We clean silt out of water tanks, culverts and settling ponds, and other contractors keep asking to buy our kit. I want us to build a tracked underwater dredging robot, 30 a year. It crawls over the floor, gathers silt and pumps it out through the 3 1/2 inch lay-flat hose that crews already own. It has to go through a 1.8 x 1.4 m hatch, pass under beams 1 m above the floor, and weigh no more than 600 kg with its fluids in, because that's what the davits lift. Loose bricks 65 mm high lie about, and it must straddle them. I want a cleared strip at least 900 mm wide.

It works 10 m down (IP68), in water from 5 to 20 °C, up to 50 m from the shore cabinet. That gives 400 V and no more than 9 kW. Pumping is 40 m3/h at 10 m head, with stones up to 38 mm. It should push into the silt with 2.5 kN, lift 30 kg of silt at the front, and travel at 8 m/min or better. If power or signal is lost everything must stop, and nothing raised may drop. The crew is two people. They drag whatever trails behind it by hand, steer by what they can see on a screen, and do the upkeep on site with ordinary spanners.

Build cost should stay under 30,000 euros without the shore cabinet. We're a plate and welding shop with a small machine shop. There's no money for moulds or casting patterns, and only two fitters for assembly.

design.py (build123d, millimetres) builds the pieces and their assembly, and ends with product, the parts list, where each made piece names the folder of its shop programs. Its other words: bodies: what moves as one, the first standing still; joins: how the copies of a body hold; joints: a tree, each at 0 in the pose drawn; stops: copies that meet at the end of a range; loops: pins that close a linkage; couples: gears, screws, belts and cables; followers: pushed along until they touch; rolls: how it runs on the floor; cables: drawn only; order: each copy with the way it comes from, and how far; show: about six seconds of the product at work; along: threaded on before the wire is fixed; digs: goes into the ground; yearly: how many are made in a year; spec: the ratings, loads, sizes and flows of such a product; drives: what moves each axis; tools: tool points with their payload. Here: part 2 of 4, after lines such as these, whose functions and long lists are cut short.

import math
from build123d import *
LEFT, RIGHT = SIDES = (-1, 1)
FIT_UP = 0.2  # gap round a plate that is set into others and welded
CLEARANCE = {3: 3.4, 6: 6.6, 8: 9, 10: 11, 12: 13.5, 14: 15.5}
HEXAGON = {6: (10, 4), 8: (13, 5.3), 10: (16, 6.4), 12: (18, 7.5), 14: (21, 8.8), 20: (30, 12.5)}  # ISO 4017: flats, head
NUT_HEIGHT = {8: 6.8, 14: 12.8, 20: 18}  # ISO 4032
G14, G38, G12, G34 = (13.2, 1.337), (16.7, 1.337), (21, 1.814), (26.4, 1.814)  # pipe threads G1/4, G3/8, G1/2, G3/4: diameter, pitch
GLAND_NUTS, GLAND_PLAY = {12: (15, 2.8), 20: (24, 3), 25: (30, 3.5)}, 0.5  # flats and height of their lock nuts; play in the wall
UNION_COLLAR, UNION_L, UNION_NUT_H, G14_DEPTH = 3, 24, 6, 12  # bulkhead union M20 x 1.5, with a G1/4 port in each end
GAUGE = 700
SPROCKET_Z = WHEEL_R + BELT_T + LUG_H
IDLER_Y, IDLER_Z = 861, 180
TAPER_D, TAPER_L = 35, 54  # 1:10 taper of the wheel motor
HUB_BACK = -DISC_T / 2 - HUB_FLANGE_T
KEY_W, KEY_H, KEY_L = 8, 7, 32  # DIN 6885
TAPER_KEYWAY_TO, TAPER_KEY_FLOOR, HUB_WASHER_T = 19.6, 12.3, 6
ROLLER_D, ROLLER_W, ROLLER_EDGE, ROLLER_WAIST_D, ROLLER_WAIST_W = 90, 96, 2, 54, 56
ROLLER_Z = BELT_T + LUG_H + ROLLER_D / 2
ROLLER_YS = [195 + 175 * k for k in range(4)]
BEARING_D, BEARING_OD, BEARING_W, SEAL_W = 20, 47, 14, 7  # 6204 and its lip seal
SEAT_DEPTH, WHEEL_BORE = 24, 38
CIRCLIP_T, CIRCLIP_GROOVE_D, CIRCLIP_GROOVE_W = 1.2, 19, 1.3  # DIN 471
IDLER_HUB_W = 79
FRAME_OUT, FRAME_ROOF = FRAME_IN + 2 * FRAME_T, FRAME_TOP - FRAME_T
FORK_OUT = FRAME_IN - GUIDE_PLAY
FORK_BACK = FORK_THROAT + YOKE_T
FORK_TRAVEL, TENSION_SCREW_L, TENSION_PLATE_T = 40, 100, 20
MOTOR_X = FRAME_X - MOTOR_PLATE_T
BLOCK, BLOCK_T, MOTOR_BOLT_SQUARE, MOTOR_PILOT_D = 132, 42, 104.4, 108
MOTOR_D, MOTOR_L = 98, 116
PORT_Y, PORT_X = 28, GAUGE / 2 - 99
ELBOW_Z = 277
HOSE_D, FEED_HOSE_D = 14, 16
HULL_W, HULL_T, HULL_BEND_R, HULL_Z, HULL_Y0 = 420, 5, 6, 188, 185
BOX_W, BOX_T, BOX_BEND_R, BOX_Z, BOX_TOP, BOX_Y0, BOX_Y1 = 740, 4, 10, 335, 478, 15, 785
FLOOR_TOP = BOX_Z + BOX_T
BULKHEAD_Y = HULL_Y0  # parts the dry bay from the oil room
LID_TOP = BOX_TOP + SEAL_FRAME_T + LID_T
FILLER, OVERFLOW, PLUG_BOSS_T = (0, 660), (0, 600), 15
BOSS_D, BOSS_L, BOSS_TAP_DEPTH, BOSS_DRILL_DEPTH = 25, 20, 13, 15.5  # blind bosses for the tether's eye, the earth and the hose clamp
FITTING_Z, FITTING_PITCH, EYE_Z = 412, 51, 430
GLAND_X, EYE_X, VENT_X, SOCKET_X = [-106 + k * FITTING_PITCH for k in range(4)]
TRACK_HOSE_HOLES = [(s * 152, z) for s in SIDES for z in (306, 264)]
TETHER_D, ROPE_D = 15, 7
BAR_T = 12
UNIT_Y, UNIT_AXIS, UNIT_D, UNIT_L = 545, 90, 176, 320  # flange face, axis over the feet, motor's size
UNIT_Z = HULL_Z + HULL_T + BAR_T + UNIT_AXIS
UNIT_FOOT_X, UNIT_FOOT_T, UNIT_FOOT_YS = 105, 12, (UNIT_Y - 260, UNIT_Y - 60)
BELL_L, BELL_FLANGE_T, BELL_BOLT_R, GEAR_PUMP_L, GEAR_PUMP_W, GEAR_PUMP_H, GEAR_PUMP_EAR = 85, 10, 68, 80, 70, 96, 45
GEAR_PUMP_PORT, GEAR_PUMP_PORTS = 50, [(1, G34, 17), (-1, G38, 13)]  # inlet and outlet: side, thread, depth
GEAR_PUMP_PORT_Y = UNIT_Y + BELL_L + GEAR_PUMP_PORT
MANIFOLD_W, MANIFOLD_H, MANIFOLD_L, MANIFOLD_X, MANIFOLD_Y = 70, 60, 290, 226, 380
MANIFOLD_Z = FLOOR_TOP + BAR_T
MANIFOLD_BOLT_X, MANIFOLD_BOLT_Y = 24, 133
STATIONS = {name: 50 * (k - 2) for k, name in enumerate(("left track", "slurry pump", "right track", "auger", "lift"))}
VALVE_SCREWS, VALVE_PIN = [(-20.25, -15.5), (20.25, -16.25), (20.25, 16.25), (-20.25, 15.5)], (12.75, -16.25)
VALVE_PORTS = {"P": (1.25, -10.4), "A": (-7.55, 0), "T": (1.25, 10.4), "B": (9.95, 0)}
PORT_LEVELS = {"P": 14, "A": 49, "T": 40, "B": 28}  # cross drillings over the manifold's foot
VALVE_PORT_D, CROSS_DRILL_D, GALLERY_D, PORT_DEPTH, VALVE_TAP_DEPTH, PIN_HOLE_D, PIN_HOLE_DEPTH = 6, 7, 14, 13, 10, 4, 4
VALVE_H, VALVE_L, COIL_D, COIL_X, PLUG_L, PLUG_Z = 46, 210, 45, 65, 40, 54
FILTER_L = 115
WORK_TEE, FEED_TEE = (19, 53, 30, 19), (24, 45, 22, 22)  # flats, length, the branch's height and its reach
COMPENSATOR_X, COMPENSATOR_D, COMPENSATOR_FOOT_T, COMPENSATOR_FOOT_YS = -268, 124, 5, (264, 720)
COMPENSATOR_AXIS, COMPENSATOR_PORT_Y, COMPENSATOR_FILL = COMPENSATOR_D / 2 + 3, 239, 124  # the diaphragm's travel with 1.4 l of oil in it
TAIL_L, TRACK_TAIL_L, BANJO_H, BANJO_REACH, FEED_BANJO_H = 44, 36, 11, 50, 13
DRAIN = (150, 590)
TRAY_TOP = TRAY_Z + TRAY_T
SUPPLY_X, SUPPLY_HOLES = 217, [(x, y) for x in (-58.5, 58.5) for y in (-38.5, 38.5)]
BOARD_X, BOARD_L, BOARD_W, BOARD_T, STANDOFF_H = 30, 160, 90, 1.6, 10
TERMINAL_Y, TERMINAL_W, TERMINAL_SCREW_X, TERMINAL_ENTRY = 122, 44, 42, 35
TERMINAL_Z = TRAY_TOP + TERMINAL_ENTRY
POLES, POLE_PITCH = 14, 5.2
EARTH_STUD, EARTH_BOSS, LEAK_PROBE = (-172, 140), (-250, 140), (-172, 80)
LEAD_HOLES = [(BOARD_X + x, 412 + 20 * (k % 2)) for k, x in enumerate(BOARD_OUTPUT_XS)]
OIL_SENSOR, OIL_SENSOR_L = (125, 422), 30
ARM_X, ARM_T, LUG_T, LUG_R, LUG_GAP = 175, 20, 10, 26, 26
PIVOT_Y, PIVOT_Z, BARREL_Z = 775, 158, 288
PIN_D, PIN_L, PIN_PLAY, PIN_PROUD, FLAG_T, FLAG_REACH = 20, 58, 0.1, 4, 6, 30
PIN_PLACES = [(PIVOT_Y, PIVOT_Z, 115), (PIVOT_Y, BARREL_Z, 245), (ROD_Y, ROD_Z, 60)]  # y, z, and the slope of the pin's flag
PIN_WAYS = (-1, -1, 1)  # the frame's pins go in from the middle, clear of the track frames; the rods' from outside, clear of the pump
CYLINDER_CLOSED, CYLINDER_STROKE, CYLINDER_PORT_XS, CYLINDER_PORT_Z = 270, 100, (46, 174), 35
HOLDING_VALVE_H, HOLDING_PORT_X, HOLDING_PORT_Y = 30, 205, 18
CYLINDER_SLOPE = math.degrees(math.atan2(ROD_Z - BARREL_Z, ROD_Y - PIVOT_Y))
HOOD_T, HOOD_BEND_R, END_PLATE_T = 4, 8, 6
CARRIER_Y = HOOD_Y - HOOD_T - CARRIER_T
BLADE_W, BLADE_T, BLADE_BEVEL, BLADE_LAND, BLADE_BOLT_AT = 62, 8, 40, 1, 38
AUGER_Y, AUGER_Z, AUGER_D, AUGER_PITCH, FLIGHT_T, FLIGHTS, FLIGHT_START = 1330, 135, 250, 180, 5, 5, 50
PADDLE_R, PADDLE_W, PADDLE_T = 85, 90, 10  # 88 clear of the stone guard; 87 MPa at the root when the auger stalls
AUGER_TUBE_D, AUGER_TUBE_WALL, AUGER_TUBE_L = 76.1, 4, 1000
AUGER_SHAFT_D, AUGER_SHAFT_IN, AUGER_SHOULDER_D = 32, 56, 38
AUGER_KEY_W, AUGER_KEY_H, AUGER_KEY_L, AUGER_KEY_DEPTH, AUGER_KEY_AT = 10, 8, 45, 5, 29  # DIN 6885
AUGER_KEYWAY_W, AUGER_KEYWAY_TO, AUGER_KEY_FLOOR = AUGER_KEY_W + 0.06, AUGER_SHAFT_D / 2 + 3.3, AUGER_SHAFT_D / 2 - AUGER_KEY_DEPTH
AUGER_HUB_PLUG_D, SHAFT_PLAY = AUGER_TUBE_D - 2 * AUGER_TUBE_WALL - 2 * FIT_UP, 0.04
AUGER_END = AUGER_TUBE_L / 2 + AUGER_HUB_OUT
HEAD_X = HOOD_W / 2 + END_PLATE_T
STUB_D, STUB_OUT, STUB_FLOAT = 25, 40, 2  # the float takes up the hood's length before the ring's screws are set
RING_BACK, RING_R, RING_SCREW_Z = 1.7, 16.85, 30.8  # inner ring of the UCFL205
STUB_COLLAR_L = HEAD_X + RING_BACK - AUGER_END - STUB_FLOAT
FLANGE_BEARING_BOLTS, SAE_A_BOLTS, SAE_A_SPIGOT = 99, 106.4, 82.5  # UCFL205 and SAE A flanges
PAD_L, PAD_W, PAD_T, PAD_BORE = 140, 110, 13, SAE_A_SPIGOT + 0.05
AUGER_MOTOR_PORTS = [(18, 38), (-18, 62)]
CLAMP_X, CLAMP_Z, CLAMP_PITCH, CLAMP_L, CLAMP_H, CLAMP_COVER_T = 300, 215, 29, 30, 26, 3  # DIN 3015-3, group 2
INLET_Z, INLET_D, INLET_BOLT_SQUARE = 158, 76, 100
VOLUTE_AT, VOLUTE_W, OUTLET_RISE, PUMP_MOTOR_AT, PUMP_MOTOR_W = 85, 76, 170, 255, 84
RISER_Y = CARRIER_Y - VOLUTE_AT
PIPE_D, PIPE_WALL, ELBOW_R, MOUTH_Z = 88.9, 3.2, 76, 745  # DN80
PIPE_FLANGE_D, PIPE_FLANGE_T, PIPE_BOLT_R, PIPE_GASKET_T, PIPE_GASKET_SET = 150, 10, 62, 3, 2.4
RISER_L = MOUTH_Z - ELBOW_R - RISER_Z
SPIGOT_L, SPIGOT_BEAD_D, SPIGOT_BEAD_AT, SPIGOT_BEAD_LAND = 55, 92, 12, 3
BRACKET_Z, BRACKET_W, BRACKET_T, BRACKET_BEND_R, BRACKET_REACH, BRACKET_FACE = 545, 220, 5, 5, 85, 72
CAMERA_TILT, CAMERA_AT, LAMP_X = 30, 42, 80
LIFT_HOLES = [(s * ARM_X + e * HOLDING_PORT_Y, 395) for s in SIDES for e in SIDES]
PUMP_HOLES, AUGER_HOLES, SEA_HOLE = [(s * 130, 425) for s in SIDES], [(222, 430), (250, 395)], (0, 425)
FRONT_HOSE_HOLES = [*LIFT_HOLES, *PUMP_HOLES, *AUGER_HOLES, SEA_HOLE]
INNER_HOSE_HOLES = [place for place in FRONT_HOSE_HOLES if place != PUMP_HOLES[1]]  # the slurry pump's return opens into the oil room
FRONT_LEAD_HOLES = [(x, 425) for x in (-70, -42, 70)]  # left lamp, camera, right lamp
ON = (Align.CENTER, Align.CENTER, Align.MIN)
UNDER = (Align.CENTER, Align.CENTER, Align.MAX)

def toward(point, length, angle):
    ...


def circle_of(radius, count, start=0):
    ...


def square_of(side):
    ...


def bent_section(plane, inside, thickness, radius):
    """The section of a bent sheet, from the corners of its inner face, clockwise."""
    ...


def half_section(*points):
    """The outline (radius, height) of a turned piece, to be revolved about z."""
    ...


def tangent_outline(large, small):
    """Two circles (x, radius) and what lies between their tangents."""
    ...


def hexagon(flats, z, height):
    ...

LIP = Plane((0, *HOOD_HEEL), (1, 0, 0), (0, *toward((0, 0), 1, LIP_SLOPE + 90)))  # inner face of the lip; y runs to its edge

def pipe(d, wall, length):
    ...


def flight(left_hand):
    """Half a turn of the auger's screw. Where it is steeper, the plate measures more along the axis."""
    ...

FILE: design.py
def make_right_hand_flight():
    return flight(False)


def make_paddle():
    with BuildPart() as paddle:
        with BuildSketch() as outline:
            with Locations((AUGER_TUBE_D / 2, 0)):
                Rectangle(PADDLE_R - AUGER_TUBE_D / 2, PADDLE_W, align=(Align.MIN, Align.CENTER))
            fillet(outline.vertices().group_by(Axis.X)[-1], 12)
        extrude(amount=PADDLE_T / 2, both=True)
    return paddle.part


def key_seat(floor, z, width, length):
    """The room of a round-ended key that lies along z, on the +x side of a shaft."""
    with BuildPart() as seat:
        with BuildSketch(Plane.YZ.offset(floor)), Locations((0, z)):
            SlotOverall(length, width, rotation=90)
        extrude(amount=2 * width)
    return seat.part


def make_stub_axle():
    with BuildPart() as stub:
        Cylinder((AUGER_SHAFT_D - SHAFT_PLAY) / 2, AUGER_SHAFT_IN, align=UNDER)
        Cylinder((STUB_D - SHAFT_PLAY) / 2, STUB_COLLAR_L + STUB_OUT, align=ON)
        ends = stub.edges().filter_by(GeomType.CIRCLE).group_by(Axis.Z)
        chamfer(ends[0] + ends[-1], 1)
        Cylinder(AUGER_SHOULDER_D / 2, STUB_COLLAR_L, align=ON)
        add(key_seat(AUGER_KEY_FLOOR, -AUGER_KEY_AT, AUGER_KEY_W, AUGER_KEY_L), mode=Mode.SUBTRACT)
    return stub.part


def pipe_ring(thickness, bore):
    with BuildPart() as ring:
        Cylinder(PIPE_FLANGE_D / 2, thickness, align=ON)
        Hole(bore / 2)
        with Locations(*circle_of(PIPE_BOLT_R, 4, 45)):
            Hole(CLEARANCE[10] / 2)
    return ring.part


def make_riser_flange():
    return pipe_ring(PIPE_FLANGE_T, PIPE_D + 2 * FIT_UP)


def make_riser_gasket():
    return pipe_ring(PIPE_GASKET_T, PIPE_D - 2 * PIPE_WALL)


def make_riser():
    return pipe(PIPE_D, PIPE_WALL, RISER_L)


def make_hose_spigot():
    bore, outside, bead = PIPE_D / 2 - PIPE_WALL, PIPE_D / 2, SPIGOT_L - SPIGOT_BEAD_AT  # for 3 1/2 inch lay-flat hose
    with BuildPart() as spigot:
        revolve(half_section((bore, 0), (outside, 0), (outside, bead), (SPIGOT_BEAD_D / 2, bead), (SPIGOT_BEAD_D / 2, bead + SPIGOT_BEAD_LAND), (outside - 1, SPIGOT_L), (bore, SPIGOT_L)), Axis.Z)
    return spigot.part


BRACKET_BEND = (BRACKET_REACH, 0)
BRACKET_FRONT = Plane((0, *toward(BRACKET_BEND, CAMERA_AT, 90 - CAMERA_TILT)), (-1, 0, 0), (0, *toward((0, 0), 1, -CAMERA_TILT))).offset(BRACKET_T)


def make_camera_bracket():
    """A saddle on the front half of the riser, with two holes through which a socket reaches the riser's bolts."""
    with BuildPart() as bracket:
        extrude(bent_section(Plane.YZ, [toward(BRACKET_BEND, BRACKET_FACE, 90 - CAMERA_TILT), BRACKET_BEND, (0, 0)], BRACKET_T, BRACKET_BEND_R), BRACKET_W / 2, both=True)
        Hole(PIPE_D / 2 + FIT_UP, BRACKET_T)
        with Locations(*circle_of(PIPE_BOLT_R, 4, 45)[:2]):
            Hole(24 / 2, BRACKET_T)
        with Locations(BRACKET_FRONT), GridLocations(LAMP_X, 0, 3, 1):
            Hole((20 + GLAND_PLAY) / 2, BRACKET_T)
    return bracket.part


# ---------------------------------------------------------------- Bought units

MOTOR_HUB_AT = GAUGE / 2 - MOTOR_X  # from the motor's mounting face to the middle of the sprocket
MOTOR_NUT_AT = MOTOR_HUB_AT + HUB_BACK + TAPER_L + HUB_WASHER_T
MOTOR_NOSE_AT = MOTOR_NUT_AT - HUB_WASHER_T - 3  # the taper ends inside the hub, so that the nut can draw it up
SPLIT_PIN_AT = MOTOR_NUT_AT + 18.5
COUPLING_SCREW = Plane((0, 27, 18), z_dir=(0, 1, 0)).location
RING_SCREWS = [Rot(0, 0, turn) * Plane.YZ.offset(RING_R).location * Pos(0, RING_SCREW_Z) for turn in (30, 150)]


def end_cover_bolts(radius, z, way):
    with BuildPart() as heads:
        with Locations(*circle_of(radius, 7, 90)):
            add(hexagon(13, z - 6 * (way < 0), 6))
    return heads.part


def make_travel_motor():
    """z runs out along the shaft from the mounting face; the ports look up, along y."""
    r = MOTOR_D / 2
    with BuildPart() as motor:
        with BuildSketch():
            RectangleRounded(BLOCK, BLOCK, 10)
        extrude(amount=-BLOCK_T)
        # valve housing, gear set, wear plate and end cover behind the block; pilot and bearing housing before it
        seams = [point for z in (-68, -99, -107) for point in ((r, z + 0.8), (r - 0.8, z), (r, z - 0.8))]
        revolve(half_section((0, -BLOCK_T), (0, -MOTOR_L - 3), (24, -MOTOR_L - 3), (25, -MOTOR_L), (r - 2, -MOTOR_L), (r, 2 - MOTOR_L), *reversed(seams), (r, -58), (r + 3, -54), (r + 3, -BLOCK_T)), Axis.Z)
        revolve(half_section((0, 0), (MOTOR_PILOT_D / 2, 0), (MOTOR_PILOT_D / 2, 9), (MOTOR_PILOT_D / 2 - 1, 10), (46, 10), (44, 38), (30, 38), (30, 42), (0, 42)), Axis.Z)
        add(end_cover_bolts(38, -MOTOR_L, -1))
        revolve(half_section((0, -60), (24.05, -60), (24.05, 30), (17.55, 30), (17.55, 42), (0, 42)), Axis.Z, mode=Mode.SUBTRACT)
        with Locations(*square_of(MOTOR_BOLT_SQUARE)):
            Hole(CLEARANCE[12] / 2)
        with Locations(*[Plane((s * PORT_Y, BLOCK / 2, PORT_X - MOTOR_X), z_dir=(0, 1, 0)) for s in SIDES]):
            Hole(G12[0] / 2, 15)
    return motor.part


def make_travel_motor_shaft():
    start, nose = MOTOR_HUB_AT + HUB_BACK, MOTOR_NOSE_AT
    with BuildPart() as shaft:
        revolve(half_section((0, -59.9), (24, -59.9), (24, 29.9), (TAPER_D / 2, 29.9), (TAPER_D / 2, start), (TAPER_D / 2 - (nose - start) / 20, nose), (10, nose), (10, SPLIT_PIN_AT + 6), (9, SPLIT_PIN_AT + 7), (0, SPLIT_PIN_AT + 7)), Axis.Z)
        add(key_seat(TAPER_KEY_FLOOR, MOTOR_HUB_AT + 4, KEY_W, KEY_L), mode=Mode.SUBTRACT)
        with Locations(Plane.YZ), Locations((0, SPLIT_PIN_AT)):
            Hole(2)
    return shaft.part


def make_slotted_nut():
    with BuildPart() as nut:
        add(hexagon(30, 0, 16))
        Cylinder(14, 22, align=ON)
        Hole(10)
        with Locations((0, 0, 16)), PolarLocations(0, 3):
            Box(40, 4.5, 6, align=ON, mode=Mode.SUBTRACT)
    return nut.part


def make_split_pin():
    with BuildPart() as pin:
        Cylinder(1.85, 32, rotation=(0, 90, 0))
        with Locations((-17.8, 0, 0)):
            Cylinder(3.7, 3.7)
            Hole(1.8)
        with Locations((15.5, 0, 0)):
            Box(1.8, 16, 3)  # the legs, opened
    return pin.part


def parallel_key(width, height, length):
    with BuildPart() as key:
        with BuildSketch():
            SlotOverall(length, width)
        extrude(amount=height)
    return key.part


def make_bearing_inner_ring():
    return pipe(28.6, 4.3, BEARING_W)


def make_bearing_outer_ring():
    return pipe(BEARING_OD, 8.9, BEARING_W)


def make_circlip():
    inner, across = CIRCLIP_GROOVE_D / 2, 3.8
    with BuildPart() as ring:
        with BuildSketch():
            with Locations((0, 0.5)):
                Circle(inner + 2.1)
            with GridLocations(2 * across, 0, 2, 1):
                Rectangle(4, 2 * inner, align=(Align.CENTER, Align.MAX))  # lugs
            Circle(inner + 4, mode=Mode.INTERSECT)
            Circle(inner, mode=Mode.SUBTRACT)
            Rectangle(2 * across - 4, 2 * inner, align=(Align.CENTER, Align.MAX), mode=Mode.SUBTRACT)
            with Locations((-across, -10.9), (across, -10.9)):
                Circle(1, mode=Mode.SUBTRACT)
        extrude(amount=CIRCLIP_T)
    return ring.part


def make_lip_seal():
    """Its open side, at z = 0, faces the water, which presses the lip down; fresh grease from behind lifts the lip and flushes it."""
    r, outside = BEARING_D / 2, BEARING_OD / 2
    with BuildPart() as seal:
        revolve(half_section((r + 1.5, SEAL_W), (outside, SEAL_W), (outside, 0), (outside - 2, 0), (outside - 2, SEAL_W - 2), (r + 3, SEAL_W - 2), (r + 2.5, 0.5), (r + 1.5, 0.5), (r - 0.25, 2)), Axis.Z)
    return seal.part


def make_grease_bolt():
    head = HEXAGON[10][1]
    with BuildPart() as bolt:
        add(hex_bolt(10, 25))
        add(hexagon(7, head, 3))
        with Locations((0, 0, head + 3)):
            revolve(half_section((0, 0), (2.2, 0), (2.2, 3), (3.25, 4.5), (3.25, 5.5), (2, 7.5), (0, 7.5)), Axis.Z)  # cone nipple, DIN 71412
        with Locations((0, 0, head)):
            Hole(1.5, head + 25)
    return bolt.part


def make_port_adapter():
    with BuildPart() as adapter:
        add(hexagon(24, 0, 9))
        Cylinder(G12[0] / 2, 13, align=UNDER)
        Cylinder(7, 22, align=ON)
        Hole(4)
    return adapter.part


ELBOW_FOOT = SPROCKET_Z + BLOCK / 2 + 13
ELBOW_RISE, ELBOW_REACH, HOSE_END_L = ELBOW_Z - ELBOW_FOOT, 12, 54


def make_swivel_elbow():
    with BuildPart() as elbow:
        add(hexagon(19, 0, 19))
        with Locations((0, 0, 19)):
            Cylinder(6.5, ELBOW_RISE - 19, align=ON)
        with Locations((0, 0, ELBOW_RISE - 3)):
            Box(14, 14.4, 21)
        fillet(elbow.edges().filter_by(Axis.Y).group_by(Axis.Z)[-1].sort_by(Axis.X)[0], 7)
        with Locations(Plane.YZ), Locations((0, ELBOW_RISE)):
            Cylinder(7, ELBOW_REACH + 9, align=ON)
            Cylinder(3.5, ELBOW_REACH + 9, align=ON, mode=Mode.SUBTRACT)
        Cylinder(7, 9, align=ON, mode=Mode.SUBTRACT)
        Cylinder(3.4, ELBOW_RISE + 2, align=ON, mode=Mode.SUBTRACT)
    return elbow.part


def ferrule(z, length, hose=HOSE_D):
    """A crimped sleeve on its tail; the hose is drawn as far as the tail's mouth."""
    r = hose / 2
    return half_section((0, z), (r - 1, z), (r - 1, z + 3), (r + 1, z + 3), (r + 2, z + 4), (r + 2, z + length), (0, z + length))


def make_hose_end():
    with BuildPart() as end:
        add(hexagon(17, 0, 17))
        revolve(ferrule(17, HOSE_END_L - 17), Axis.Z)
        Hole(3.5)
        Cylinder(7, 9, align=ON, mode=Mode.SUBTRACT)
    return end.part


def tail_fitting(port, flats, hose, bore, length=TAIL_L):
    with BuildPart() as tail:
        add(hexagon(flats, 0, 8))
        Cylinder(port[0] / 2, 11, align=UNDER)
        revolve(ferrule(8, length - 8, hose), Axis.Z)
        Hole(bore / 2)
    return tail.part


def banjo_fitting(port, flats, hose, bore, height):
    with BuildPart() as banjo:
        Cylinder(height, 2 * height - 2, align=ON)
        add(hexagon(flats, 2 * height - 2, 7))
        Cylinder(port[0] / 2, 11, align=UNDER)
        with Locations(Plane.YZ), Locations((0, height)):
            Cylinder(hose / 2 - 1, 18, align=ON)
            with Locations((0, 0, 18)):
                Cylinder(hose / 2 + 2, BANJO_REACH - 18, align=ON)
            Cylinder(bore / 2, BANJO_REACH, align=ON, mode=Mode.SUBTRACT)
        with Locations(Plane((0, 0, -11), z_dir=(0, 0, -1))):
            Hole(bore / 2 - 0.1, height + 13)
    return banjo.part


def run_tee(port, depth, bore, flats, length, branch, reach, nut=0):
    """Its stud looks down, its run up, and its branch along x. One with a swivel nut is drawn in one with its stud"""
    with BuildPart() as tee:
        Cylinder(port[0] / 2, 11, align=UNDER)
        add(hexagon(flats - 2, 0, 5))
        if nut:
            add(hexagon(flats - 2, 5, nut))
        with Locations((0, 0, 5 + nut)):
            Box(flats, flats, length - 5 - nut, align=ON)
        with Locations(Plane.YZ), Locations((0, branch)):
            Cylinder(flats / 2 - 0.2, reach, align=ON)
        with Locations((0, 0, length), Plane((reach, 0, branch), z_dir=(1, 0, 0))):
            Hole(port[0] / 2, depth)
            Hole(bore / 2 - 0.1, reach)
        Hole(bore / 2)
    return tee.part


def make_bulkhead_union():
    """An O-ring under its collar seals it to the wall, and a hose of its own screws into each end."""
    with BuildPart() as union:
        Cylinder(13, UNION_COLLAR, align=ON)
        Box(30, 24, 3 * UNION_COLLAR, mode=Mode.INTERSECT)  # flats
        Cylinder(20 / 2, UNION_L, align=UNDER)
        with Locations((0, 0, UNION_COLLAR), Plane((0, 0, -UNION_L), z_dir=(0, 0, -1))):
            Hole(G14[0] / 2, G14_DEPTH)
        Hole(4)
    return union.part


def make_union_nut():
    with BuildPart() as nut:
        add(hexagon(27, 0, UNION_NUT_H))
        Hole(20 / 2)
    return nut.part


def make_inlet_screen():
    with BuildPart() as screen:
        Cylinder(G14[0] / 2, 11, align=UNDER)
        add(hexagon(19, 0, 6))
        revolve(half_section((0, 6), (15, 6), (15, 9), (14, 9), (14, 27), (15, 27), (15, 30), (0, 30)), Axis.Z)
        with Locations((0, 0, 26)):
            Hole(4, 37)
    return screen.part


def make_hose_clamp():
    """Two halves and a cover plate, drawn as one"""
    with BuildPart() as clamp:
        Box(53, CLAMP_L, CLAMP_H, align=ON)
        with Locations((0, 0, CLAMP_H)):
            Box(51, CLAMP_L, CLAMP_COVER_T, align=ON)
        Hole(CLEARANCE[8] / 2)
        with Locations(Plane.XZ), Locations((0, CLAMP_H / 2)), GridLocations(CLAMP_PITCH, 0, 2, 1):
            Hole(HOSE_D / 2)
    return clamp.part


def gland(thread, entry, flats, height, cable):
    with BuildPart() as body:
        add(hexagon(flats, 0, 0.24 * height))
        add(hexagon(flats, 0.28 * height, 0.38 * height))
        Cylinder(0.46 * flats, height, align=ON)
        fillet(body.faces().sort_by(Axis.Z)[-1].edges(), 0.14 * flats)
        Cylinder(thread / 2, entry, align=UNDER)
        Hole(cable / 2)
    return body.part


def make_tether_gland():
    return gland(25, 8, 29, 27, TETHER_D + 0.4)


def make_motor_cable_penetrator():
    return gland(20, 10, 24, 24, 12.4)


def make_lead_penetrator():
    return gland(12, 10, 14, 19, 5.6)


def gland_nut(thread):
    with BuildPart() as nut:
        with BuildSketch():
            RegularPolygon(GLAND_NUTS[thread][0] / 2, 6, major_radius=False)
            Circle(thread / 2, mode=Mode.SUBTRACT)
        extrude(amount=GLAND_NUTS[thread][1])
    return nut.part


def make_round_cap():
    with BuildPart() as cap:
        Cylinder(13, 4, align=ON)
        Cylinder(11.5, 10, align=ON)
        with Locations((0, 0, 10)):
            Cylinder(14, 14, align=ON)
        fillet(cap.faces().sort_by(Axis.Z)[-1].edges(), 4)
        Cylinder(10, 14, align=UNDER)
    return cap.part


def probe(height):
    with BuildPart() as sensor:
        add(hexagon(21, 0, 7))
        revolve(half_section((0, -14), (6, -14), (6, 0), (10, 0), (10, height - 24), (10.5, height - 24), (10.5, height - 18), (4, height - 3), (2.5, height), (0, height)), Axis.Z)
    return sensor.part


def make_depth_sensor():
    return probe(90)


def make_temperature_probe():
    return probe(78)


def make_oil_temperature_sensor():
    with BuildPart() as sensor:
        add(hexagon(17, 0, 8))
        revolve(half_section((0, -32), (3, -32), (3, -12), (6, -12), (6, 8), (5, 8), (5, OIL_SENSOR_L), (0, OIL_SENSOR_L)), Axis.Z)
    return sensor.part


def screw_plug(thread, collar, length, key):
    with BuildPart() as plug:
        Cylinder(thread / 2, length, align=UNDER)
        Cylinder(collar / 2, 4, align=ON)
        with BuildSketch(Plane.XY.offset(4)):
            RegularPolygon(key / 2, 6, major_radius=False)
        extrude(amount=-7, mode=Mode.SUBTRACT)
    return plug.part


def make_oil_plug():
    with BuildPart() as plug:
        Cylinder(20 / 2, 14, align=UNDER)
        Cylinder(25 / 2, 4, align=ON)
        add(hexagon(19, 4, 8))
    return plug.part


def lid_valve(cap_d, height):
    with BuildPart() as valve:
        Cylinder(20 / 2, 14, align=UNDER)
        add(hexagon(27, 0, 10))
        Cylinder(8, height, align=ON)
        with Locations((0, 0, height)):
            Cylinder(cap_d / 2, height - 14, align=UNDER)
        fillet(valve.faces().sort_by(Axis.Z)[-1].edges(), 3)
        with Locations(Plane((0, 0, -14), z_dir=(0, 0, -1))):
            Hole(5, 22)
    return valve.part


def eye_bolt(thread, length, collar, outer, inner, height):
    wire = (outer - inner) / 2
    with BuildPart() as bolt:
        revolve(half_section((0, -length), (thread / 2, -length), (thread / 2, 0), (collar / 2, 0), (collar / 2, 0.15 * collar), (0.28 * wire, collar / 3), (0, collar / 3)), Axis.Z)
        with Locations(Location((0, 0, height - outer / 2), (90, 0, 0))):
            Torus((outer - wire) / 2, wire / 2)
    return bolt.part


def make_oil_motor():
    """z runs along the shaft from the flange; y is up."""
    r = UNIT_D / 2
    with BuildPart() as motor:
        revolve(half_section((0, -UNIT_L), (r - 25, -UNIT_L), (r - 4, 18 - UNIT_L), (r - 4, 40 - UNIT_L), (r, 40 - UNIT_L), (r, -35), (r - 4, -35), (r - 4, 0), (0, 0)), Axis.Z)
        for y in UNIT_FOOT_YS:
            with Locations((0, UNIT_FOOT_T / 2 - UNIT_AXIS, y - UNIT_Y)):
                Box(2 * UNIT_FOOT_X + 30, UNIT_FOOT_T, 36)
                with Locations((0, 18)):
                    Box(120, 30, 30)
                with Locations(Plane.XZ), GridLocations(2 * UNIT_FOOT_X, 0, 2, 1):
                    Cylinder(CLEARANCE[10] / 2, UNIT_FOOT_T, mode=Mode.SUBTRACT)
        with Locations((45, r - 6, -70)):
            Box(56, 56, 66)  # terminal box
        revolve(half_section((0, 12 - UNIT_L), (15.05, 12 - UNIT_L), (15.05, 60 - UNIT_L), (48.5, 60 - UNIT_L), (48.5, -55), (15.05, -55), (15.05, 0), (0, 0)), Axis.Z, mode=Mode.SUBTRACT)
        with Locations(*circle_of(BELL_BOLT_R, 4, 45)):
            Hole(8 / 2, 18)
    return motor.part


def make_oil_motor_rotor():
    with BuildPart() as rotor:
        revolve(half_section((0, 12.1 - UNIT_L), (15, 12.1 - UNIT_L), (15, 61 - UNIT_L), (48, 61 - UNIT_L), (48, -56), (15, -56), (15, 4), (14, 4), (14, 38), (0, 38)), Axis.Z)
        with Locations((14, 0, 21)):
            Box(6, 8, 28)  # key
    return rotor.part


def make_bell_housing():
    with BuildPart() as bell:
        revolve(half_section((42, 0), (80, 0), (80, BELL_FLANGE_T), (52, BELL_FLANGE_T), (50, BELL_L - 16), (56, BELL_L - 16), (56, BELL_L), (20, BELL_L), (20, BELL_L - 8), (38, BELL_L - 8)), Axis.Z)
        with Locations(*circle_of(BELL_BOLT_R, 4, 45)):
            Hole(CLEARANCE[8] / 2)
        with Locations((0, 0, BELL_L)), GridLocations(2 * GEAR_PUMP_EAR, 0, 2, 1):
            Hole(8 / 2, 16)
    return bell.part


def make_coupling():
    with BuildPart() as coupling:
        revolve(half_section((14, 4), (27, 4), (27, 32), (25, 32), (25, 46), (27, 46), (27, 74), (9, 74), (9, 44), (14, 44)), Axis.Z)
        with Locations((8.6, 0, 24)):
            Box(17.2, 8, 40, mode=Mode.SUBTRACT)
        with Locations((5.8, 0, 59)):
            Box(11.6, 6, 30, mode=Mode.SUBTRACT)
        with Locations(COUPLING_SCREW):
            Hole(6 / 2, 15)
    return coupling.part


def make_gear_pump():
    with BuildPart() as pump:
        with BuildSketch():
            RectangleRounded(GEAR_PUMP_W, GEAR_PUMP_H, 14)
        extrude(amount=GEAR_PUMP_L)
        with BuildSketch():
            SlotCenterToCenter(2 * GEAR_PUMP_EAR, 24)
        extrude(amount=12)
        Cylinder(19.9, 6, align=UNDER)
        with Locations((0, 0, -6)):
            Cylinder(9.05, 66, align=ON, mode=Mode.SUBTRACT)
        with Locations((0, 0, 34)):
            Cylinder(18.05, 30.1, mode=Mode.SUBTRACT)
        with GridLocations(2 * GEAR_PUMP_EAR, 0, 2, 1):
            Hole(CLEARANCE[8] / 2)
        for side, port, depth in GEAR_PUMP_PORTS:
            with Locations(Plane((side * GEAR_PUMP_W / 2, 0, GEAR_PUMP_PORT), z_dir=(side, 0, 0))):
                Hole(port[0] / 2, depth)
    return pump.part


def make_gear_pump_shaft():
    with BuildPart() as shaft:
        with Locations((0, 0, -36)):
            Cylinder(9, 95.9, align=ON)
        with Locations((9, 0, -24)):
            Box(5, 6, 20)  # key
        with Locations((0, 0, 34)):
            Cylinder(18, 30)  # driving gear
    return shaft.part


def make_suction_strainer():
    with BuildPart() as strainer:
        add(hexagon(36, 0, 14))
        revolve(half_section((0, -15), (G34[0] / 2, -15), (G34[0] / 2, 14), (28, 14), (28, 20), (26, 20), (26, 88), (28, 88), (28, 94), (0, 94)), Axis.Z)
        with Locations((0, 0, 86)):
            Hole(10, 101)
    return strainer.part


def make_pressure_filter():
    with BuildPart() as body:
        Cylinder(G38[0] / 2, 11, align=UNDER)
        add(hexagon(27, 0, 14))
        with Locations((0, 0, 14)):
            Cylinder(21, FILTER_L - 26, align=ON)
        add(hexagon(27, FILTER_L - 12, 12))
        Hole(5)
        with Locations((0, 0, FILTER_L)):
            Hole(G38[0] / 2, PORT_DEPTH)
    return body.part


def make_relief_valve():
    with BuildPart() as valve:
        Cylinder(G38[0] / 2, 11, align=UNDER)
        add(hexagon(27, 0, 26))
        Cylinder(8, 72, align=ON)
        with Locations((0, 0, 28)):
            Cylinder(18, 36, align=ON)  # unloading coil
    return valve.part


def make_solenoid_valve():
    with BuildPart() as valve:
        Box(70, 45, VALVE_H, align=ON)
        with Locations(Plane.YZ), Locations((0, VALVE_H / 2 + 1)):
            Cylinder(10, VALVE_L)
            with Locations(*[(0, 0, s * COIL_X) for s in SIDES]):
                Cylinder(COIL_D / 2, 54)  # coils
        with Locations((0, 0, PLUG_Z - 1)), GridLocations(2 * COIL_X, 0, 2, 1):
            Box(PLUG_L, 16, 18)  # a Deutsch DT04-2P socket lies along each coil, with its plug in
        with Locations(VALVE_PIN):
            Cylinder(1.5, 3, align=UNDER)
        with Locations(*VALVE_SCREWS):
            Hole(5.5 / 2)
            with Locations((0, 0, VALVE_H)):
                Hole(4.6, 5)
        with Locations(*VALVE_PORTS.values()):
            Cylinder(VALVE_PORT_D / 2, 12, align=ON, mode=Mode.SUBTRACT)
    return valve.part


def make_compensator():
    """z runs forward from the water's port; the far end is open to the oil. The diaphragm stands between, and its spring presses it toward the oil. y is up."""
    r, feet = COMPENSATOR_D / 2, [y - COMPENSATOR_PORT_Y for y in COMPENSATOR_FOOT_YS]
    rear, front = feet[0] + 18, feet[1] - 18
    bore, diaphragm = r - 2, front - 8 - COMPENSATOR_FILL
    with BuildPart() as body:
        revolve(half_section((0, 0), (12, 0), (12, rear), (r, rear), (r, front), (0, front)), Axis.Z)
        for z, way in zip(feet, (1, -1)):
            with Locations((0, COMPENSATOR_FOOT_T / 2 - COMPENSATOR_AXIS, z)):
                with Locations((0, 0, 8 * way)):
                    Box(2 * MANIFOLD_BOLT_X + 22, COMPENSATOR_FOOT_T, 40)
                with Locations(Plane.XZ), GridLocations(2 * MANIFOLD_BOLT_X, 0, 2, 1):
                    Cylinder(CLEARANCE[8] / 2, COMPENSATOR_FOOT_T, mode=Mode.SUBTRACT)
        revolve(half_section((0, 0), (G14[0] / 2, 0), (G14[0] / 2, PORT_DEPTH), (4, PORT_DEPTH), (4, rear + 8), (bore, rear + 8), (bore, diaphragm - 4), (0, diaphragm - 4)), Axis.Z, mode=Mode.SUBTRACT)
        revolve(half_section((0, diaphragm), (bore, diaphragm), (bore, front - 8), (10, front - 8), (10, front), (0, front)), Axis.Z, mode=Mode.SUBTRACT)
    return body.part


def underwater_housing(d, length, glass):
    with BuildPart() as housing:
        revolve(half_section((0, -14), (10, -14), (10, 0), (d / 2 - 8, 0), (d / 2 - 2, 8), (d / 2 - 2, length - 12), (d / 2, length - 12), (d / 2, length), (glass / 2, length), (glass / 2, length - 5), (0, length - 5)), Axis.Z)
    return housing.part


def make_window():
    with BuildPart() as window:
        Cylinder(22, 4, align=ON)
    return window.part


def make_power_supply():
    with BuildPart() as supply:
        Box(159, 97, 30, align=ON)
        with Locations((79.5, 0, 17)):
            Box(34, 97, 13, align=ON, mode=Mode.SUBTRACT)
        with Locations((71, -12, 17)), GridLocations(0, 9.5, 1, 7):
            Cylinder(3.3, 2.5, align=ON)  # terminal screws
        with Locations((-8.5, 0, 30)), GridLocations(8, 0, 15, 1):
            Box(3, 76, 2, mode=Mode.SUBTRACT)  # vents
        with Locations(*SUPPLY_HOLES):
            Cylinder(1.5, 4, align=ON, mode=Mode.SUBTRACT)
    return supply.part


def make_terminal_block():
    with BuildPart() as block:
        Box(2 * TERMINAL_SCREW_X + 10, 35, 2, align=ON)  # DIN rail
        Box(POLES * POLE_PITCH, TERMINAL_W, TERMINAL_ENTRY + 13, align=ON)
        with Locations((0, 0, TERMINAL_ENTRY + 13)), GridLocations(POLE_PITCH, 26, POLES, 2):
            Hole(1.9, 4)
        with GridLocations(2 * TERMINAL_SCREW_X, 0, 2, 1):
            Hole(CLEARANCE[3] / 2)
    return block.part


def make_leak_probe():
    with BuildPart() as sensor:
        Box(12, 14, 2, align=ON)
        with Locations((14, 0)):
            Box(18, 14, 9, align=ON)
        Hole(CLEARANCE[3] / 2)
    return sensor.part


def make_ring_terminal():
    with BuildPart() as tag:
        Cylinder(7.5, 1, align=ON)
        with Locations((9, 0)):
            Box(10, 5, 1, align=ON)
        with Locations((18, 0, 3.2)):
            Cylinder(3.2, 14, rotation=(0, 90, 0))
        Hole(4.2)
    return tag.part


def make_toothed_washer():
    with BuildPart() as washer:
        Cylinder(7.5, 0.8, align=ON)
        with PolarLocations(7.5, 8):
            Box(3, 2, 2, mode=Mode.SUBTRACT)
        Hole(4.2)
    return washer.part


def make_standoff():
    with BuildPart() as post:
        add(hexagon(5.5, 0, STANDOFF_H))
        Cylinder(1.5, 6, align=UNDER)
        with Locations((0, 0, STANDOFF_H)):
            Hole(1.5, 6)
    return post.part


def cylinder_eye(x, neck):
    with BuildPart() as eye:
        with BuildSketch(Plane.XZ), Locations((x, 0)):
            Circle(20)
            with Locations((neck / 2, 0)):
                Rectangle(abs(neck), 32)
            Circle(PIN_D / 2, mode=Mode.SUBTRACT)
        extrude(amount=(LUG_GAP - 1) / 2, both=True)
    return eye.part


def make_cylinder_barrel():
    front = CYLINDER_CLOSED - 36
    with BuildPart() as barrel:
        with Locations(Plane.YZ.offset(32)):
            Cylinder(25, front - 32, align=ON)
        chamfer(barrel.edges().filter_by(GeomType.CIRCLE), 2)
        with Locations(*[(x, 0, CYLINDER_PORT_Z) for x in CYLINDER_PORT_XS]):
            Cylinder(10.6, 20, align=UNDER)
            Hole(G14[0] / 2, 12)
            Hole(3, 18)
        with Locations(Plane.YZ.offset(42)):
            Cylinder(20, CYLINDER_STROKE + 32, align=ON, mode=Mode.SUBTRACT)
            Cylinder(12.55, front, align=ON, mode=Mode.SUBTRACT)
        add(cylinder_eye(0, 32))
    return barrel.part


def make_cylinder_rod():
    with BuildPart() as rod:
        with Locations(Plane.YZ.offset(42)):
            Cylinder(19.95, 32, align=ON)
            Cylinder(12.5, CYLINDER_CLOSED - 64, align=ON)
        add(cylinder_eye(CYLINDER_CLOSED, -24))
    return rod.part


def make_load_holding_valve():
    """It lies on the cylinder's two ports: the block on the rod end, and a steel pipe to the other. No hose stands between it and the piston."""
    rear, front = CYLINDER_PORT_XS
    with BuildPart() as valve:
        with Locations((front - 18, 0)):
            Box(HOLDING_PORT_X - front + 32, 2 * HOLDING_PORT_Y + 24, HOLDING_VALVE_H, align=(Align.MIN, Align.CENTER, Align.MIN))
        with Locations((rear, 0)):
            Cylinder(11, HOLDING_VALVE_H, align=ON)
        with Locations(Plane((rear, 0, HOLDING_VALVE_H / 2), z_dir=(1, 0, 0))):
            Cylinder(5, front - rear, align=ON)
        with Locations(*[Plane((front - 18, s * HOLDING_PORT_Y, HOLDING_VALVE_H / 2), z_dir=(-1, 0, 0)) for s in SIDES]):
            add(hexagon(19, 0, 24))  # its two cartridges
        with Locations((rear, 0), (front, 0)):
            Hole(6.75)
        with Locations(*[(HOLDING_PORT_X, s * HOLDING_PORT_Y, HOLDING_VALVE_H) for s in SIDES]):
            Hole(G14[0] / 2, PORT_DEPTH)
    return valve.part


def make_hollow_bolt():
    with BuildPart() as bolt:
        add(hexagon(19, 0, 7))
        Cylinder(G14[0] / 2, HOLDING_VALVE_H + 10, align=UNDER)
        with Locations(Plane((0, 0, -HOLDING_VALVE_H - 10), z_dir=(0, 0, -1))):
            Hole(3, HOLDING_VALVE_H)
        with Locations(Plane.YZ), Locations((0, -HOLDING_VALVE_H / 2)):
            Hole(2)
    return bolt.part


def oval_flange(span, d, ear, hole):
    with BuildSketch() as flange:
        with PolarLocations(0, 2):
            add(tangent_outline((0, d / 2), (span / 2, ear / 2)))
        with GridLocations(span, 0, 2, 1):
            Circle(hole / 2, mode=Mode.SUBTRACT)
    return flange.sketch


def make_flange_bearing():
    with BuildPart() as housing:
        extrude(oval_flange(FLANGE_BEARING_BOLTS, 68, 31, 16), 14)
        with Locations((0, 0, 14)):
            Cone(32, 31, 13, align=ON)
        Hole(16.9)
        with Locations((0, 0, 27)):
            Hole(26, 2.5)
        Cylinder(26, 7.5, align=ON, mode=Mode.SUBTRACT)
        with Locations((0, 0, 16)):
            Cylinder(22.05, 8.1, mode=Mode.SUBTRACT)  # ball track
    return housing.part

def make_flange_bearing_ring():
    with BuildPart() as ring:
        with Locations((0, 0, RING_BACK)):
            Cylinder(RING_R, 34.1, align=ON)
        with Locations((0, 0, 16)):
            Cylinder(22, 8)  # balls
        Hole(STUB_D / 2)
        with Locations(*RING_SCREWS):
            Hole(6 / 2, 6)
    return ring.part


def set_screw(length):
    with BuildPart() as screw:
        revolve(half_section((0, 0), (3, 0), (3, 1 - length), (2, -length), (0, -length)), Axis.Z)
        with BuildSketch():
            RegularPolygon(1.5, 6, major_radius=False)
        extrude(amount=-2, mode=Mode.SUBTRACT)
    return screw.part


def make_rope_grip():
    with BuildPart() as grip:
        with BuildSketch(Plane.XZ):
            SlotOverall(26, 12)
        extrude(amount=8, both=True)
        with Locations(Plane.XZ.offset(8)), GridLocations(16, 0, 2, 1):
            add(hexagon(8, 0, 4))
            Cylinder(2.5, 9, align=ON)
        Hole(0.85 * ROPE_D / 2)  # it squeezes the rope
    return grip.part


def make_auger_motor():
    """z runs from the flange along the body, away from the shaft; the ports look up, along y."""
    with BuildPart() as motor:
        extrude(oval_flange(SAE_A_BOLTS, 96, 26, CLEARANCE[12]), 14)
        revolve(half_section((0, -6), (SAE_A_SPIGOT / 2, -6), (SAE_A_SPIGOT / 2, 0), (38, 14), (38, 66), (46, 80), (46, 88), (45, 89), (46, 90), (46, 108), (45, 109), (46, 110), (46, 120), (44, 122), (0, 122)), Axis.Z)
        with Locations((0, 36, 50)):
            Box(62, 28, 46)
        add(end_cover_bolts(35, 122, 1))
        revolve(half_section((0, -6), (19.05, -6), (19.05, 8), (23.05, 8), (23.05, 80), (0, 80)), Axis.Z, mode=Mode.SUBTRACT)
        with Locations(*[Plane((x, 50, z), z_dir=(0, 1, 0)) for x, z in AUGER_MOTOR_PORTS]):
            Hole(G14[0] / 2, PORT_DEPTH)
    return motor.part


def make_auger_motor_shaft():
    collar, r, shoulder = AUGER_END - HEAD_X - PAD_T, (AUGER_SHAFT_D - SHAFT_PLAY) / 2, AUGER_SHOULDER_D / 2
    tip = collar - AUGER_SHAFT_IN
    with BuildPart() as shaft:
        revolve(half_section((0, tip), (r - 1, tip), (r, tip + 1), (r, collar), (shoulder, collar), (shoulder, 8.1), (23, 8.1), (23, 79.9), (0, 79.9)), Axis.Z)
        add(key_seat(AUGER_KEY_FLOOR, collar - AUGER_KEY_AT, AUGER_KEY_W, AUGER_KEY_L), mode=Mode.SUBTRACT)
    return shaft.part


def make_slurry_pump():
    """z runs back from the inlet flange through volute, bearing housing and gear motor; the outlet looks up, along y."""
    outlet = Plane((0, 0, VOLUTE_AT), (1, 0, 0), (0, 1, 0))
    with BuildPart() as pump:
        with Locations((8, 2, VOLUTE_AT)):
            Cylinder(115, VOLUTE_W + 24)
        fillet(pump.edges().filter_by(GeomType.CIRCLE), 22)
        with BuildSketch():
            RectangleRounded(INLET_BOLT_SQUARE + 30, INLET_BOLT_SQUARE + 30, 15)
        extrude(amount=16)
        revolve(half_section((0, 16), (47, 16), (52, 50), (52, 130), (82, 130), (82, 147), (48, 147), (44, 200), (55, 200), (55, 215), (0, 215)), Axis.Z)
        with Locations((0, 0, 147)), PolarLocations(68, 6):
            add(hexagon(16, 0, 6.4))
        with BuildSketch(Plane.XY.offset(215)):
            RectangleRounded(PUMP_MOTOR_W, 96, 14)
        extrude(amount=2 * (PUMP_MOTOR_AT - 215))
        with Locations(outlet.offset(70)):
            Cone(44, 48, OUTLET_RISE - 84, align=ON)
        with Locations(outlet.offset(OUTLET_RISE)):
            Cylinder(PIPE_FLANGE_D / 2, 14, align=UNDER)
            with Locations(*circle_of(PIPE_BOLT_R, 4, 45)):
                Hole(10 / 2, 14)
        with Locations(outlet.offset(70)):
            Cone(35, 41, OUTLET_RISE - 70, align=ON, mode=Mode.SUBTRACT)
        with Locations((8, 2, VOLUTE_AT)):
            Cylinder(106, VOLUTE_W, mode=Mode.SUBTRACT)
        Cylinder(INLET_D / 2, VOLUTE_AT, align=ON, mode=Mode.SUBTRACT)
        Cone(INLET_D / 2 + 10, INLET_D / 2, 16, align=ON, mode=Mode.SUBTRACT)  # bell mouth
        revolve(half_section((0, VOLUTE_AT), (14.05, VOLUTE_AT), (14.05, 140), (26.05, 140), (26.05, 195), (14.05, 195), (14.05, 270), (0, 270)), Axis.Z, mode=Mode.SUBTRACT)
        with Locations((0, 0, 16)), Locations(*square_of(INLET_BOLT_SQUARE)):
            Hole(8 / 2, 16)
        with Locations(*[Plane((s * PUMP_MOTOR_W / 2, 0, PUMP_MOTOR_AT), z_dir=(s, 0, 0)) for s in SIDES]):
            Hole(G14[0] / 2, PORT_DEPTH)
    return pump.part


def make_impeller():
    """Shrouded, with two channels 44 high."""
    front, back, eye, rim = VOLUTE_AT - VOLUTE_W / 2 + 1, VOLUTE_AT + VOLUTE_W / 2 - 2, INLET_D / 2, 76
    with BuildPart() as impeller:
        with BuildSketch(Plane.XY.offset(back - 8)):
            for start in (0, 180):
                with BuildLine():
                    ThreePointArc(toward((0, 0), 34, start), toward((0, 0), 50, start + 65), toward((0, 0), 67, start + 130))
                    offset(amount=8, side=Side.RIGHT)
                make_face()
        extrude(amount=44, dir=(0, 0, -1))
        revolve(half_section((eye, front), (eye + 6, front), (eye + 6, back - 58), (rim, back - 58), (rim, back - 52), (eye, back - 52)), Axis.Z)
        revolve(half_section((0, back - 14), (12, back - 13), (20, back - 8), (rim, back - 8), (rim, back), (14, back), (14, 140.1), (26, 140.1), (26, 194.9), (14, 194.9), (14, 269.9), (0, 269.9)), Axis.Z)
    return impeller.part


def make_pipe_elbow():
    with BuildPart() as elbow:
        with BuildSketch():
            Circle(PIPE_D / 2)
            Circle(PIPE_D / 2 - PIPE_WALL, mode=Mode.SUBTRACT)
        revolve(axis=Axis((0, -ELBOW_R, 0), (1, 0, 0)), revolution_arc=90)
    return elbow.part


def hex_bolt(d, length):
    with BuildPart() as bolt:
        add(hexagon(HEXAGON[d][0], 0, HEXAGON[d][1]))
        Cylinder(d / 2, length, align=UNDER)
    return bolt.part


def cap_screw(d, length):
    head, key = {3: (5.5, 2.5), 5: (8.5, 4), 8: (13, 6)}[d]
    with BuildPart() as screw:
        Cylinder(head / 2, d, align=ON)
        Cylinder(d / 2, length, align=UNDER)
        with BuildSketch(Plane.XY.offset(d)):
            RegularPolygon(key / 2, 6, major_radius=False)
        extrude(amount=-0.55 * d, mode=Mode.SUBTRACT)
    return screw.part


def hex_nut(d):
    with BuildPart() as nut:
        add(hexagon(HEXAGON[d][0], 0, NUT_HEIGHT[d]))
        Hole(d / 2)
    return nut.part


def nylon_insert_nut(d):
    with BuildPart() as nut:
        add(hex_nut(d))
        with Locations((0, 0, NUT_HEIGHT[d])):
            Cone(0.7 * d, 0.6 * d, 0.3 * d, align=ON)
        Hole(d / 2)
    return nut.part


def make_lid_bolt():
    with BuildPart() as bolt:
        revolve(half_section((0, -16), (4, -16), (4, 0), (9, 0), (9, 1.2), (6, 2.6), (0, 2.6)), Axis.Z)
        add(hexagon(13, 1.2, 6.9))
    return bolt.part


# ---------------------------------------------------------------- Places

UP, DOWN, AHEAD, BACK = (0, 0, 1), (0, 0, -1), (0, 1, 0), (0, -1, 0)
ACROSS = (1, 0, 0)


def out(side):
    return (side, 0, 0)


def facing(point, z_dir, x_dir=None):
    """A place whose z looks along z_dir; if that is level, its y is up."""
    x_dir = x_dir or (ACROSS if abs(z_dir[2]) == 1 else Vector(UP).cross(Vector(z_dir)))
    return Plane(point, x_dir, z_dir).location


def on_track(side, x, y, z, way):
    """A place x from the middle of that side's track, looking along the robot's x (way = 1) or against it."""
    return facing((side * GAUGE / 2 + x, y, z), out(way))


def on_wall(y, place, way):
    return facing((place[0], y, place[1]), way)


def wall_at(y):
    """The place of a flat-drawn wall whose front face lies at y."""
    return facing((0, y, 0), BACK)


MOTORS = [facing((s * MOTOR_X, 0, SPROCKET_Z), out(s)) for s in SIDES]
SPROCKETS = [on_track(s, 0, 0, SPROCKET_Z, s) for s in SIDES]
IDLERS = [on_track(s, 0, IDLER_Y, IDLER_Z, s) for s in SIDES]
ROLLERS = [(s, y) for s in SIDES for y in ROLLER_YS]
# side, y, z, width of the wheel, and where the head of its axle bolt bears
WHEELS = [(s, y, ROLLER_Z, ROLLER_W, FRAME_OUT / 2) for s, y in ROLLERS] + [(s, IDLER_Y, IDLER_Z, IDLER_HUB_W, FORK_OUT / 2) for s in SIDES]
BEARINGS = [on_track(s, e * (w / 2 - SEAT_DEPTH), y, z, e) for s, y, z, w, _ in WHEELS for e in SIDES]
MOTOR_PORTS = [(s * PORT_X, e * PORT_Y) for s in SIDES for e in (1, -1)]
TENSION_HEAD_Y = IDLER_Y - FORK_BACK - TENSION_SCREW_L
KEY_ALONG_Z = Plane((0, 0, 0), UP, ACROSS).location
UNIT = facing((0, UNIT_Y, UNIT_Z), AHEAD)
MANIFOLD_AT = Pos(MANIFOLD_X, MANIFOLD_Y, MANIFOLD_Z)
GALLERY_X, GALLERY_Z = MANIFOLD_X + VALVE_PORTS["P"][0], MANIFOLD_Z + PORT_LEVELS["P"]
WORK_PORTS = {name: [facing((MANIFOLD_X - MANIFOLD_W / 2, MANIFOLD_Y + y, MANIFOLD_Z + PORT_LEVELS[port]), out(LEFT), AHEAD) for port in "AB"] for name, y in STATIONS.items()}
BARRELS = [Pos(s * ARM_X, PIVOT_Y, BARREL_Z) * Rot(CYLINDER_SLOPE, 0, 0) * Rot(0, 0, 90) for s in SIDES]
LUG_XS = [s * ARM_X + e * (LUG_GAP + LUG_T) / 2 for s in SIDES for e in SIDES]
FLAGS = [facing((s * (ARM_X + way * (LUG_GAP / 2 + LUG_T)), y, z), out(s * way), (0, *toward((0, 0), 1, slope))) for (y, z, slope), way in zip(PIN_PLACES, PIN_WAYS) for s in SIDES]
PUMP = facing((0, CARRIER_Y, INLET_Z), BACK)
BEARING_AT, PAD_AT = facing((-HEAD_X, AUGER_Y, AUGER_Z), out(LEFT), UP), facing((HEAD_X, AUGER_Y, AUGER_Z), out(RIGHT))
AUGER_MOTOR_AT = PAD_AT * Pos(0, 0, PAD_T)
CLAMP_AT = on_wall(CARRIER_Y - BOSS_L, (CLAMP_X, CLAMP_Z), BACK)
BRACKET_AT = Pos(0, RISER_Y, BRACKET_Z)
HOLDING_VALVES = [barrel * Pos(0, 0, CYLINDER_PORT_Z) for barrel in BARRELS]
BLADE_AT = LIP.location * Pos(0, BLADE_BOLT_AT - 20, -HOOD_T - BLADE_T)
FEED_TEE_AT = facing((GALLERY_X, MANIFOLD_Y + MANIFOLD_L / 2 + FILTER_L, GALLERY_Z), AHEAD, ACROSS)
COMPENSATOR = facing((COMPENSATOR_X, COMPENSATOR_PORT_Y, FLOOR_TOP + BAR_T + COMPENSATOR_AXIS), AHEAD)
FILLER_BOSS, OVERFLOW_BOSS, DRAIN_BOSS = PLUG_BOSSES = [Pos(*FILLER, LID_TOP), Pos(*OVERFLOW, LID_TOP), facing((*DRAIN, HULL_Z), DOWN)]
EARTHS = [Pos(*EARTH_STUD, TRAY_TOP), Pos(*EARTH_BOSS, FLOOR_TOP + BOSS_L)]
# Where a fitting's shoulder bears on its wall
REAR_UNIONS, FRONT_UNIONS = [on_wall(HULL_Y0, place, BACK) for place in TRACK_HOSE_HOLES], [on_wall(BOX_Y1, place, AHEAD) for place in FRONT_HOSE_HOLES]
LEFT_LAMP_SEAT, CAMERA_SEAT, RIGHT_LAMP_SEAT = BRACKET_SEATS = [BRACKET_AT * BRACKET_FRONT.location * Pos(x, 0) for x in (LAMP_X, 0, -LAMP_X)]
TETHER_SEAT, VENT_SEAT, SOCKET_SEAT = [on_wall(BOX_Y0, (x, FITTING_Z), BACK) for x in (GLAND_X, VENT_X, SOCKET_X)]
MOTOR_CABLE_SEAT, *LEAD_SEATS = [on_wall(BULKHEAD_Y + BOX_T, place, AHEAD) for place in [(GLAND_X, TERMINAL_Z), *LEAD_HOLES]]
FRONT_LEAD_SEATS, OIL_SENSOR_SEAT = [on_wall(BOX_Y1, place, AHEAD) for place in FRONT_LEAD_HOLES], on_wall(BULKHEAD_Y, OIL_SENSOR, BACK)


def behind(seat, wall=BOX_T):
    return seat * Pos(0, 0, -wall) * Rot(180, 0, 0)


def run_of(tee, sizes):
    return tee * Pos(0, 0, sizes[1])


def branch_of(tee, sizes):
    return tee * facing((sizes[3], 0, sizes[2]), ACROSS, (0, 0, 1))


def outer_ports(holes):
    """Those of the front wall's unions; a banjo on one points up."""
    return [facing((x, BOX_Y1 + UNION_COLLAR, z), AHEAD, UP) for x, z in holes]


# The ends of the hoses, by where they are screwed in
TAILS = {
    **{name: WORK_PORTS[name] for name in ("left track", "right track", "auger")},
    "slurry pump": WORK_PORTS["slurry pump"][:1],
    "left lift": [run_of(tee, WORK_TEE) for tee in WORK_PORTS["lift"]],
    "right lift": [branch_of(tee, WORK_TEE) for tee in WORK_PORTS["lift"]],
    "rear wall": [behind(seat, UNION_L) for seat in REAR_UNIONS],
    "front wall": [behind(on_wall(BOX_Y1, place, AHEAD), UNION_L) for place in INNER_HOSE_HOLES],
    "pump wall": outer_ports(PUMP_HOLES),
    **{f"{hand} cylinder": [valve * Pos(HOLDING_PORT_X, -e * HOLDING_PORT_Y, HOLDING_VALVE_H) for e in SIDES] for hand, valve in zip(("left", "right"), HOLDING_VALVES)},
}
TRACK_TAILS = [seat * Pos(0, 0, UNION_COLLAR) for seat in REAR_UNIONS]
BANJOS = {
    "lift wall": outer_ports(LIFT_HOLES),
    "auger wall": outer_ports(AUGER_HOLES),
    "slurry pump": [facing((s * PUMP_MOTOR_W / 2, CARRIER_Y - PUMP_MOTOR_AT, INLET_Z), out(s), (0, *toward((0, 0), 1, 100))) for s in SIDES],
    "auger": [AUGER_MOTOR_AT * facing((x, 50, z), (0, 1, 0), (-1, 0, 0)) for x, z in AUGER_MOTOR_PORTS],
    "compensator": [facing(COMPENSATOR.position, BACK, ACROSS)],
}


def flights(side):
    return [facing((side * (FLIGHT_START + k * AUGER_PITCH / 2), AUGER_Y, AUGER_Z), out(side), (0, 0, (-1) ** k)) for k in range(FLIGHTS)]


# ---------------------------------------------------------------- Hoses and cables

def lay(d, finish, *corners, bend=3.15):
    """A hose or cable from corner to corner, each rounded to `bend` diameters. A corner is a point on the frame, or (body, point)."""
    stops = [(c[0], Vector(c[1])) if isinstance(c[0], str) else ("frame", Vector(c)) for c in corners]
    ways = [(b - a).normalized() for (_, a), (_, b) in zip(stops, stops[1:])]
    through = [(*stops[0], ways[0])]
    for (body, point), before, after in zip(stops[1:], ways, ways[1:]):
        reach = bend * d * math.tan(math.radians(before.get_angle(after)) / 2)
        through += [(body, point - before * reach, before), (body, point + after * reach, after)] if reach > 0.5 else [(body, point, after)]
    through.append((*stops[-1], ways[-1]))
    return {"d": d, "finish": finish, "through": [[body, [round(v, 1) for v in point], [round(v, 3) for v in way]] for body, point, way in through]}


def hose(start, *corners, end, bend=3.15):
    return lay(HOSE_D, "black rubber", *start, *corners, *end[::-1], bend=bend)


def at_tail(place, run, body="frame", length=TAIL_L):
    """The mouth of a hose tail, and the point `run` further on where the hose turns."""
    return [(body, tuple((place * Pos(0, 0, length + k)).position)) for k in (0, run)]


def at_banjo(place, run, body="frame"):
    return [(body, tuple((place * Pos(BANJO_REACH + k, 0, BANJO_H)).position)) for k in (0, run)]


def inner_hose(station, port, run, corners, union, last_run):
    """From port A or B of that station to the inside of a wall union."""
    return hose(at_tail(TAILS[station]["AB".index(port)], run), *corners, end=at_tail(INSIDE[union], last_run))


def track_hose(number, run, corner):
    """From a rear union, in a loop to the elbow on the travel motor."""
    x, y = MOTOR_PORTS[number]
    mouth = x - math.copysign(ELBOW_REACH + HOSE_END_L, x)
    return hose(at_tail(TRACK_TAILS[number], run, length=TRACK_TAIL_L), corner, end=[(mouth, y, ELBOW_Z), (corner[0], y, ELBOW_Z)], bend=3)


def auger_hoses(number, rise, arch, low, behind_hood):
    """In an arch from the wall to the clamp, and from there along the hood's back and under the motor's guard: one hose, drawn in two lengths."""
    x, y, z = (CLAMP_AT * Pos(SIDES[number] * CLAMP_PITCH / 2, 0, CLAMP_H / 2)).position
    banjo = BANJOS["auger"][1 - number]
    clamp = ("head", (x, y, z + CLAMP_L / 2))
    return [hose(at_banjo(BANJOS["auger wall"][number], rise), end=[clamp, ("head", (x, y, z + arch))], bend=5),
            hose([clamp, ("head", (x, y, low))], end=at_banjo(banjo, banjo.position.Y - BANJO_REACH - behind_hood, "head"))]


INSIDE = dict(zip(TRACK_HOSE_HOLES + INNER_HOSE_HOLES, TAILS["rear wall"] + TAILS["front wall"]))
# Compact hose SAE 100R17, 210 bar, which bends to R 45. Each is crimped and tested before it goes in. Those to the head keep R 50 or more over its whole range
# No pressure hose lies straight: each has a bow for the 4 per cent by which it may shorten
HOSES = [
    lay(FEED_HOSE_D, "black rubber", *[(GEAR_PUMP_W / 2 + TAIL_L + run, GEAR_PUMP_PORT_Y, UNIT_Z) for run in (0, 33)],
        *[(GALLERY_X - BANJO_REACH - run, run_of(FEED_TEE_AT, FEED_TEE).position.Y + FEED_BANJO_H, GALLERY_Z) for run in (33, 0)]),  # gear pump to the tee before the filter
    hose(at_banjo(BANJOS["compensator"][0], 35), (-135, 370, 420), (-70, 530, 430), (-40, 610, 430), end=at_tail(INSIDE[SEA_HOLE], 10)),  # the water's pressure reaches the compensator
    inner_hose("left track", "A", 5, [(20, 285, 410), (-70, 295, 410), (-115, 300, 350)], TRACK_HOSE_HOLES[0], 40),
    inner_hose("left track", "B", 5, [(30, 295, 395), (-60, 315, 415), (-115, 305, 320)], TRACK_HOSE_HOLES[1], 35),
    inner_hose("right track", "A", 47, [(103, 340, 359), (130, 305, 325)], TRACK_HOSE_HOLES[2], 20),
    inner_hose("right track", "B", 55, [(105, 340, 330), (130, 305, 295)], TRACK_HOSE_HOLES[3], 25),
    inner_hose("slurry pump", "A", 22, [(85, 365, 425), (-35, 600, 412)], PUMP_HOLES[0], 65),
    inner_hose("auger", "A", 55, [(107, 495, 425), (160, 590, 435)], AUGER_HOLES[0], 15),
    inner_hose("auger", "B", 55, [(80, 490, 430), (130, 565, 420), (205, 650, 410)], AUGER_HOLES[1], 20),
    inner_hose("left lift", "A", 15, [(0, 540, 400)], LIFT_HOLES[0], 80),
    inner_hose("left lift", "B", 20, [(0, 555, 388)], LIFT_HOLES[1], 70),
    inner_hose("right lift", "A", 30, [(133, 630, 395)], LIFT_HOLES[2], 30),
    inner_hose("right lift", "B", 30, [(170, 630, 362)], LIFT_HOLES[3], 30),
    track_hose(0, 28, (-100, 95, 292)), track_hose(1, 15, (-120, 55, 250)), track_hose(2, 20, (128, 100, 292)), track_hose(3, 15, (128, 55, 250)),
    *[hose(at_banjo(banjo, 110), end=at_tail(tail, 170, f"{hand} barrel"), bend=5)
      for i, hand in enumerate(("left", "right")) for banjo, tail in zip(BANJOS["lift wall"][2 * i:], TAILS[f"{hand} cylinder"])],
    *[hose(at_tail(tail, 120), end=at_banjo(banjo, 50, "head"), bend=4.3) for tail, banjo in zip(TAILS["pump wall"], BANJOS["slurry pump"])],
    *auger_hoses(0, 105, 315, 125, 1085), *auger_hoses(1, 120, 280, 150, 1110),
]

# The spare tether lies in a hank between the rails. Each turn: middle x, half width, half length, height at the middle, fall to the right; even turns
RED, HANK_Y = "#e0281e rubber", 268
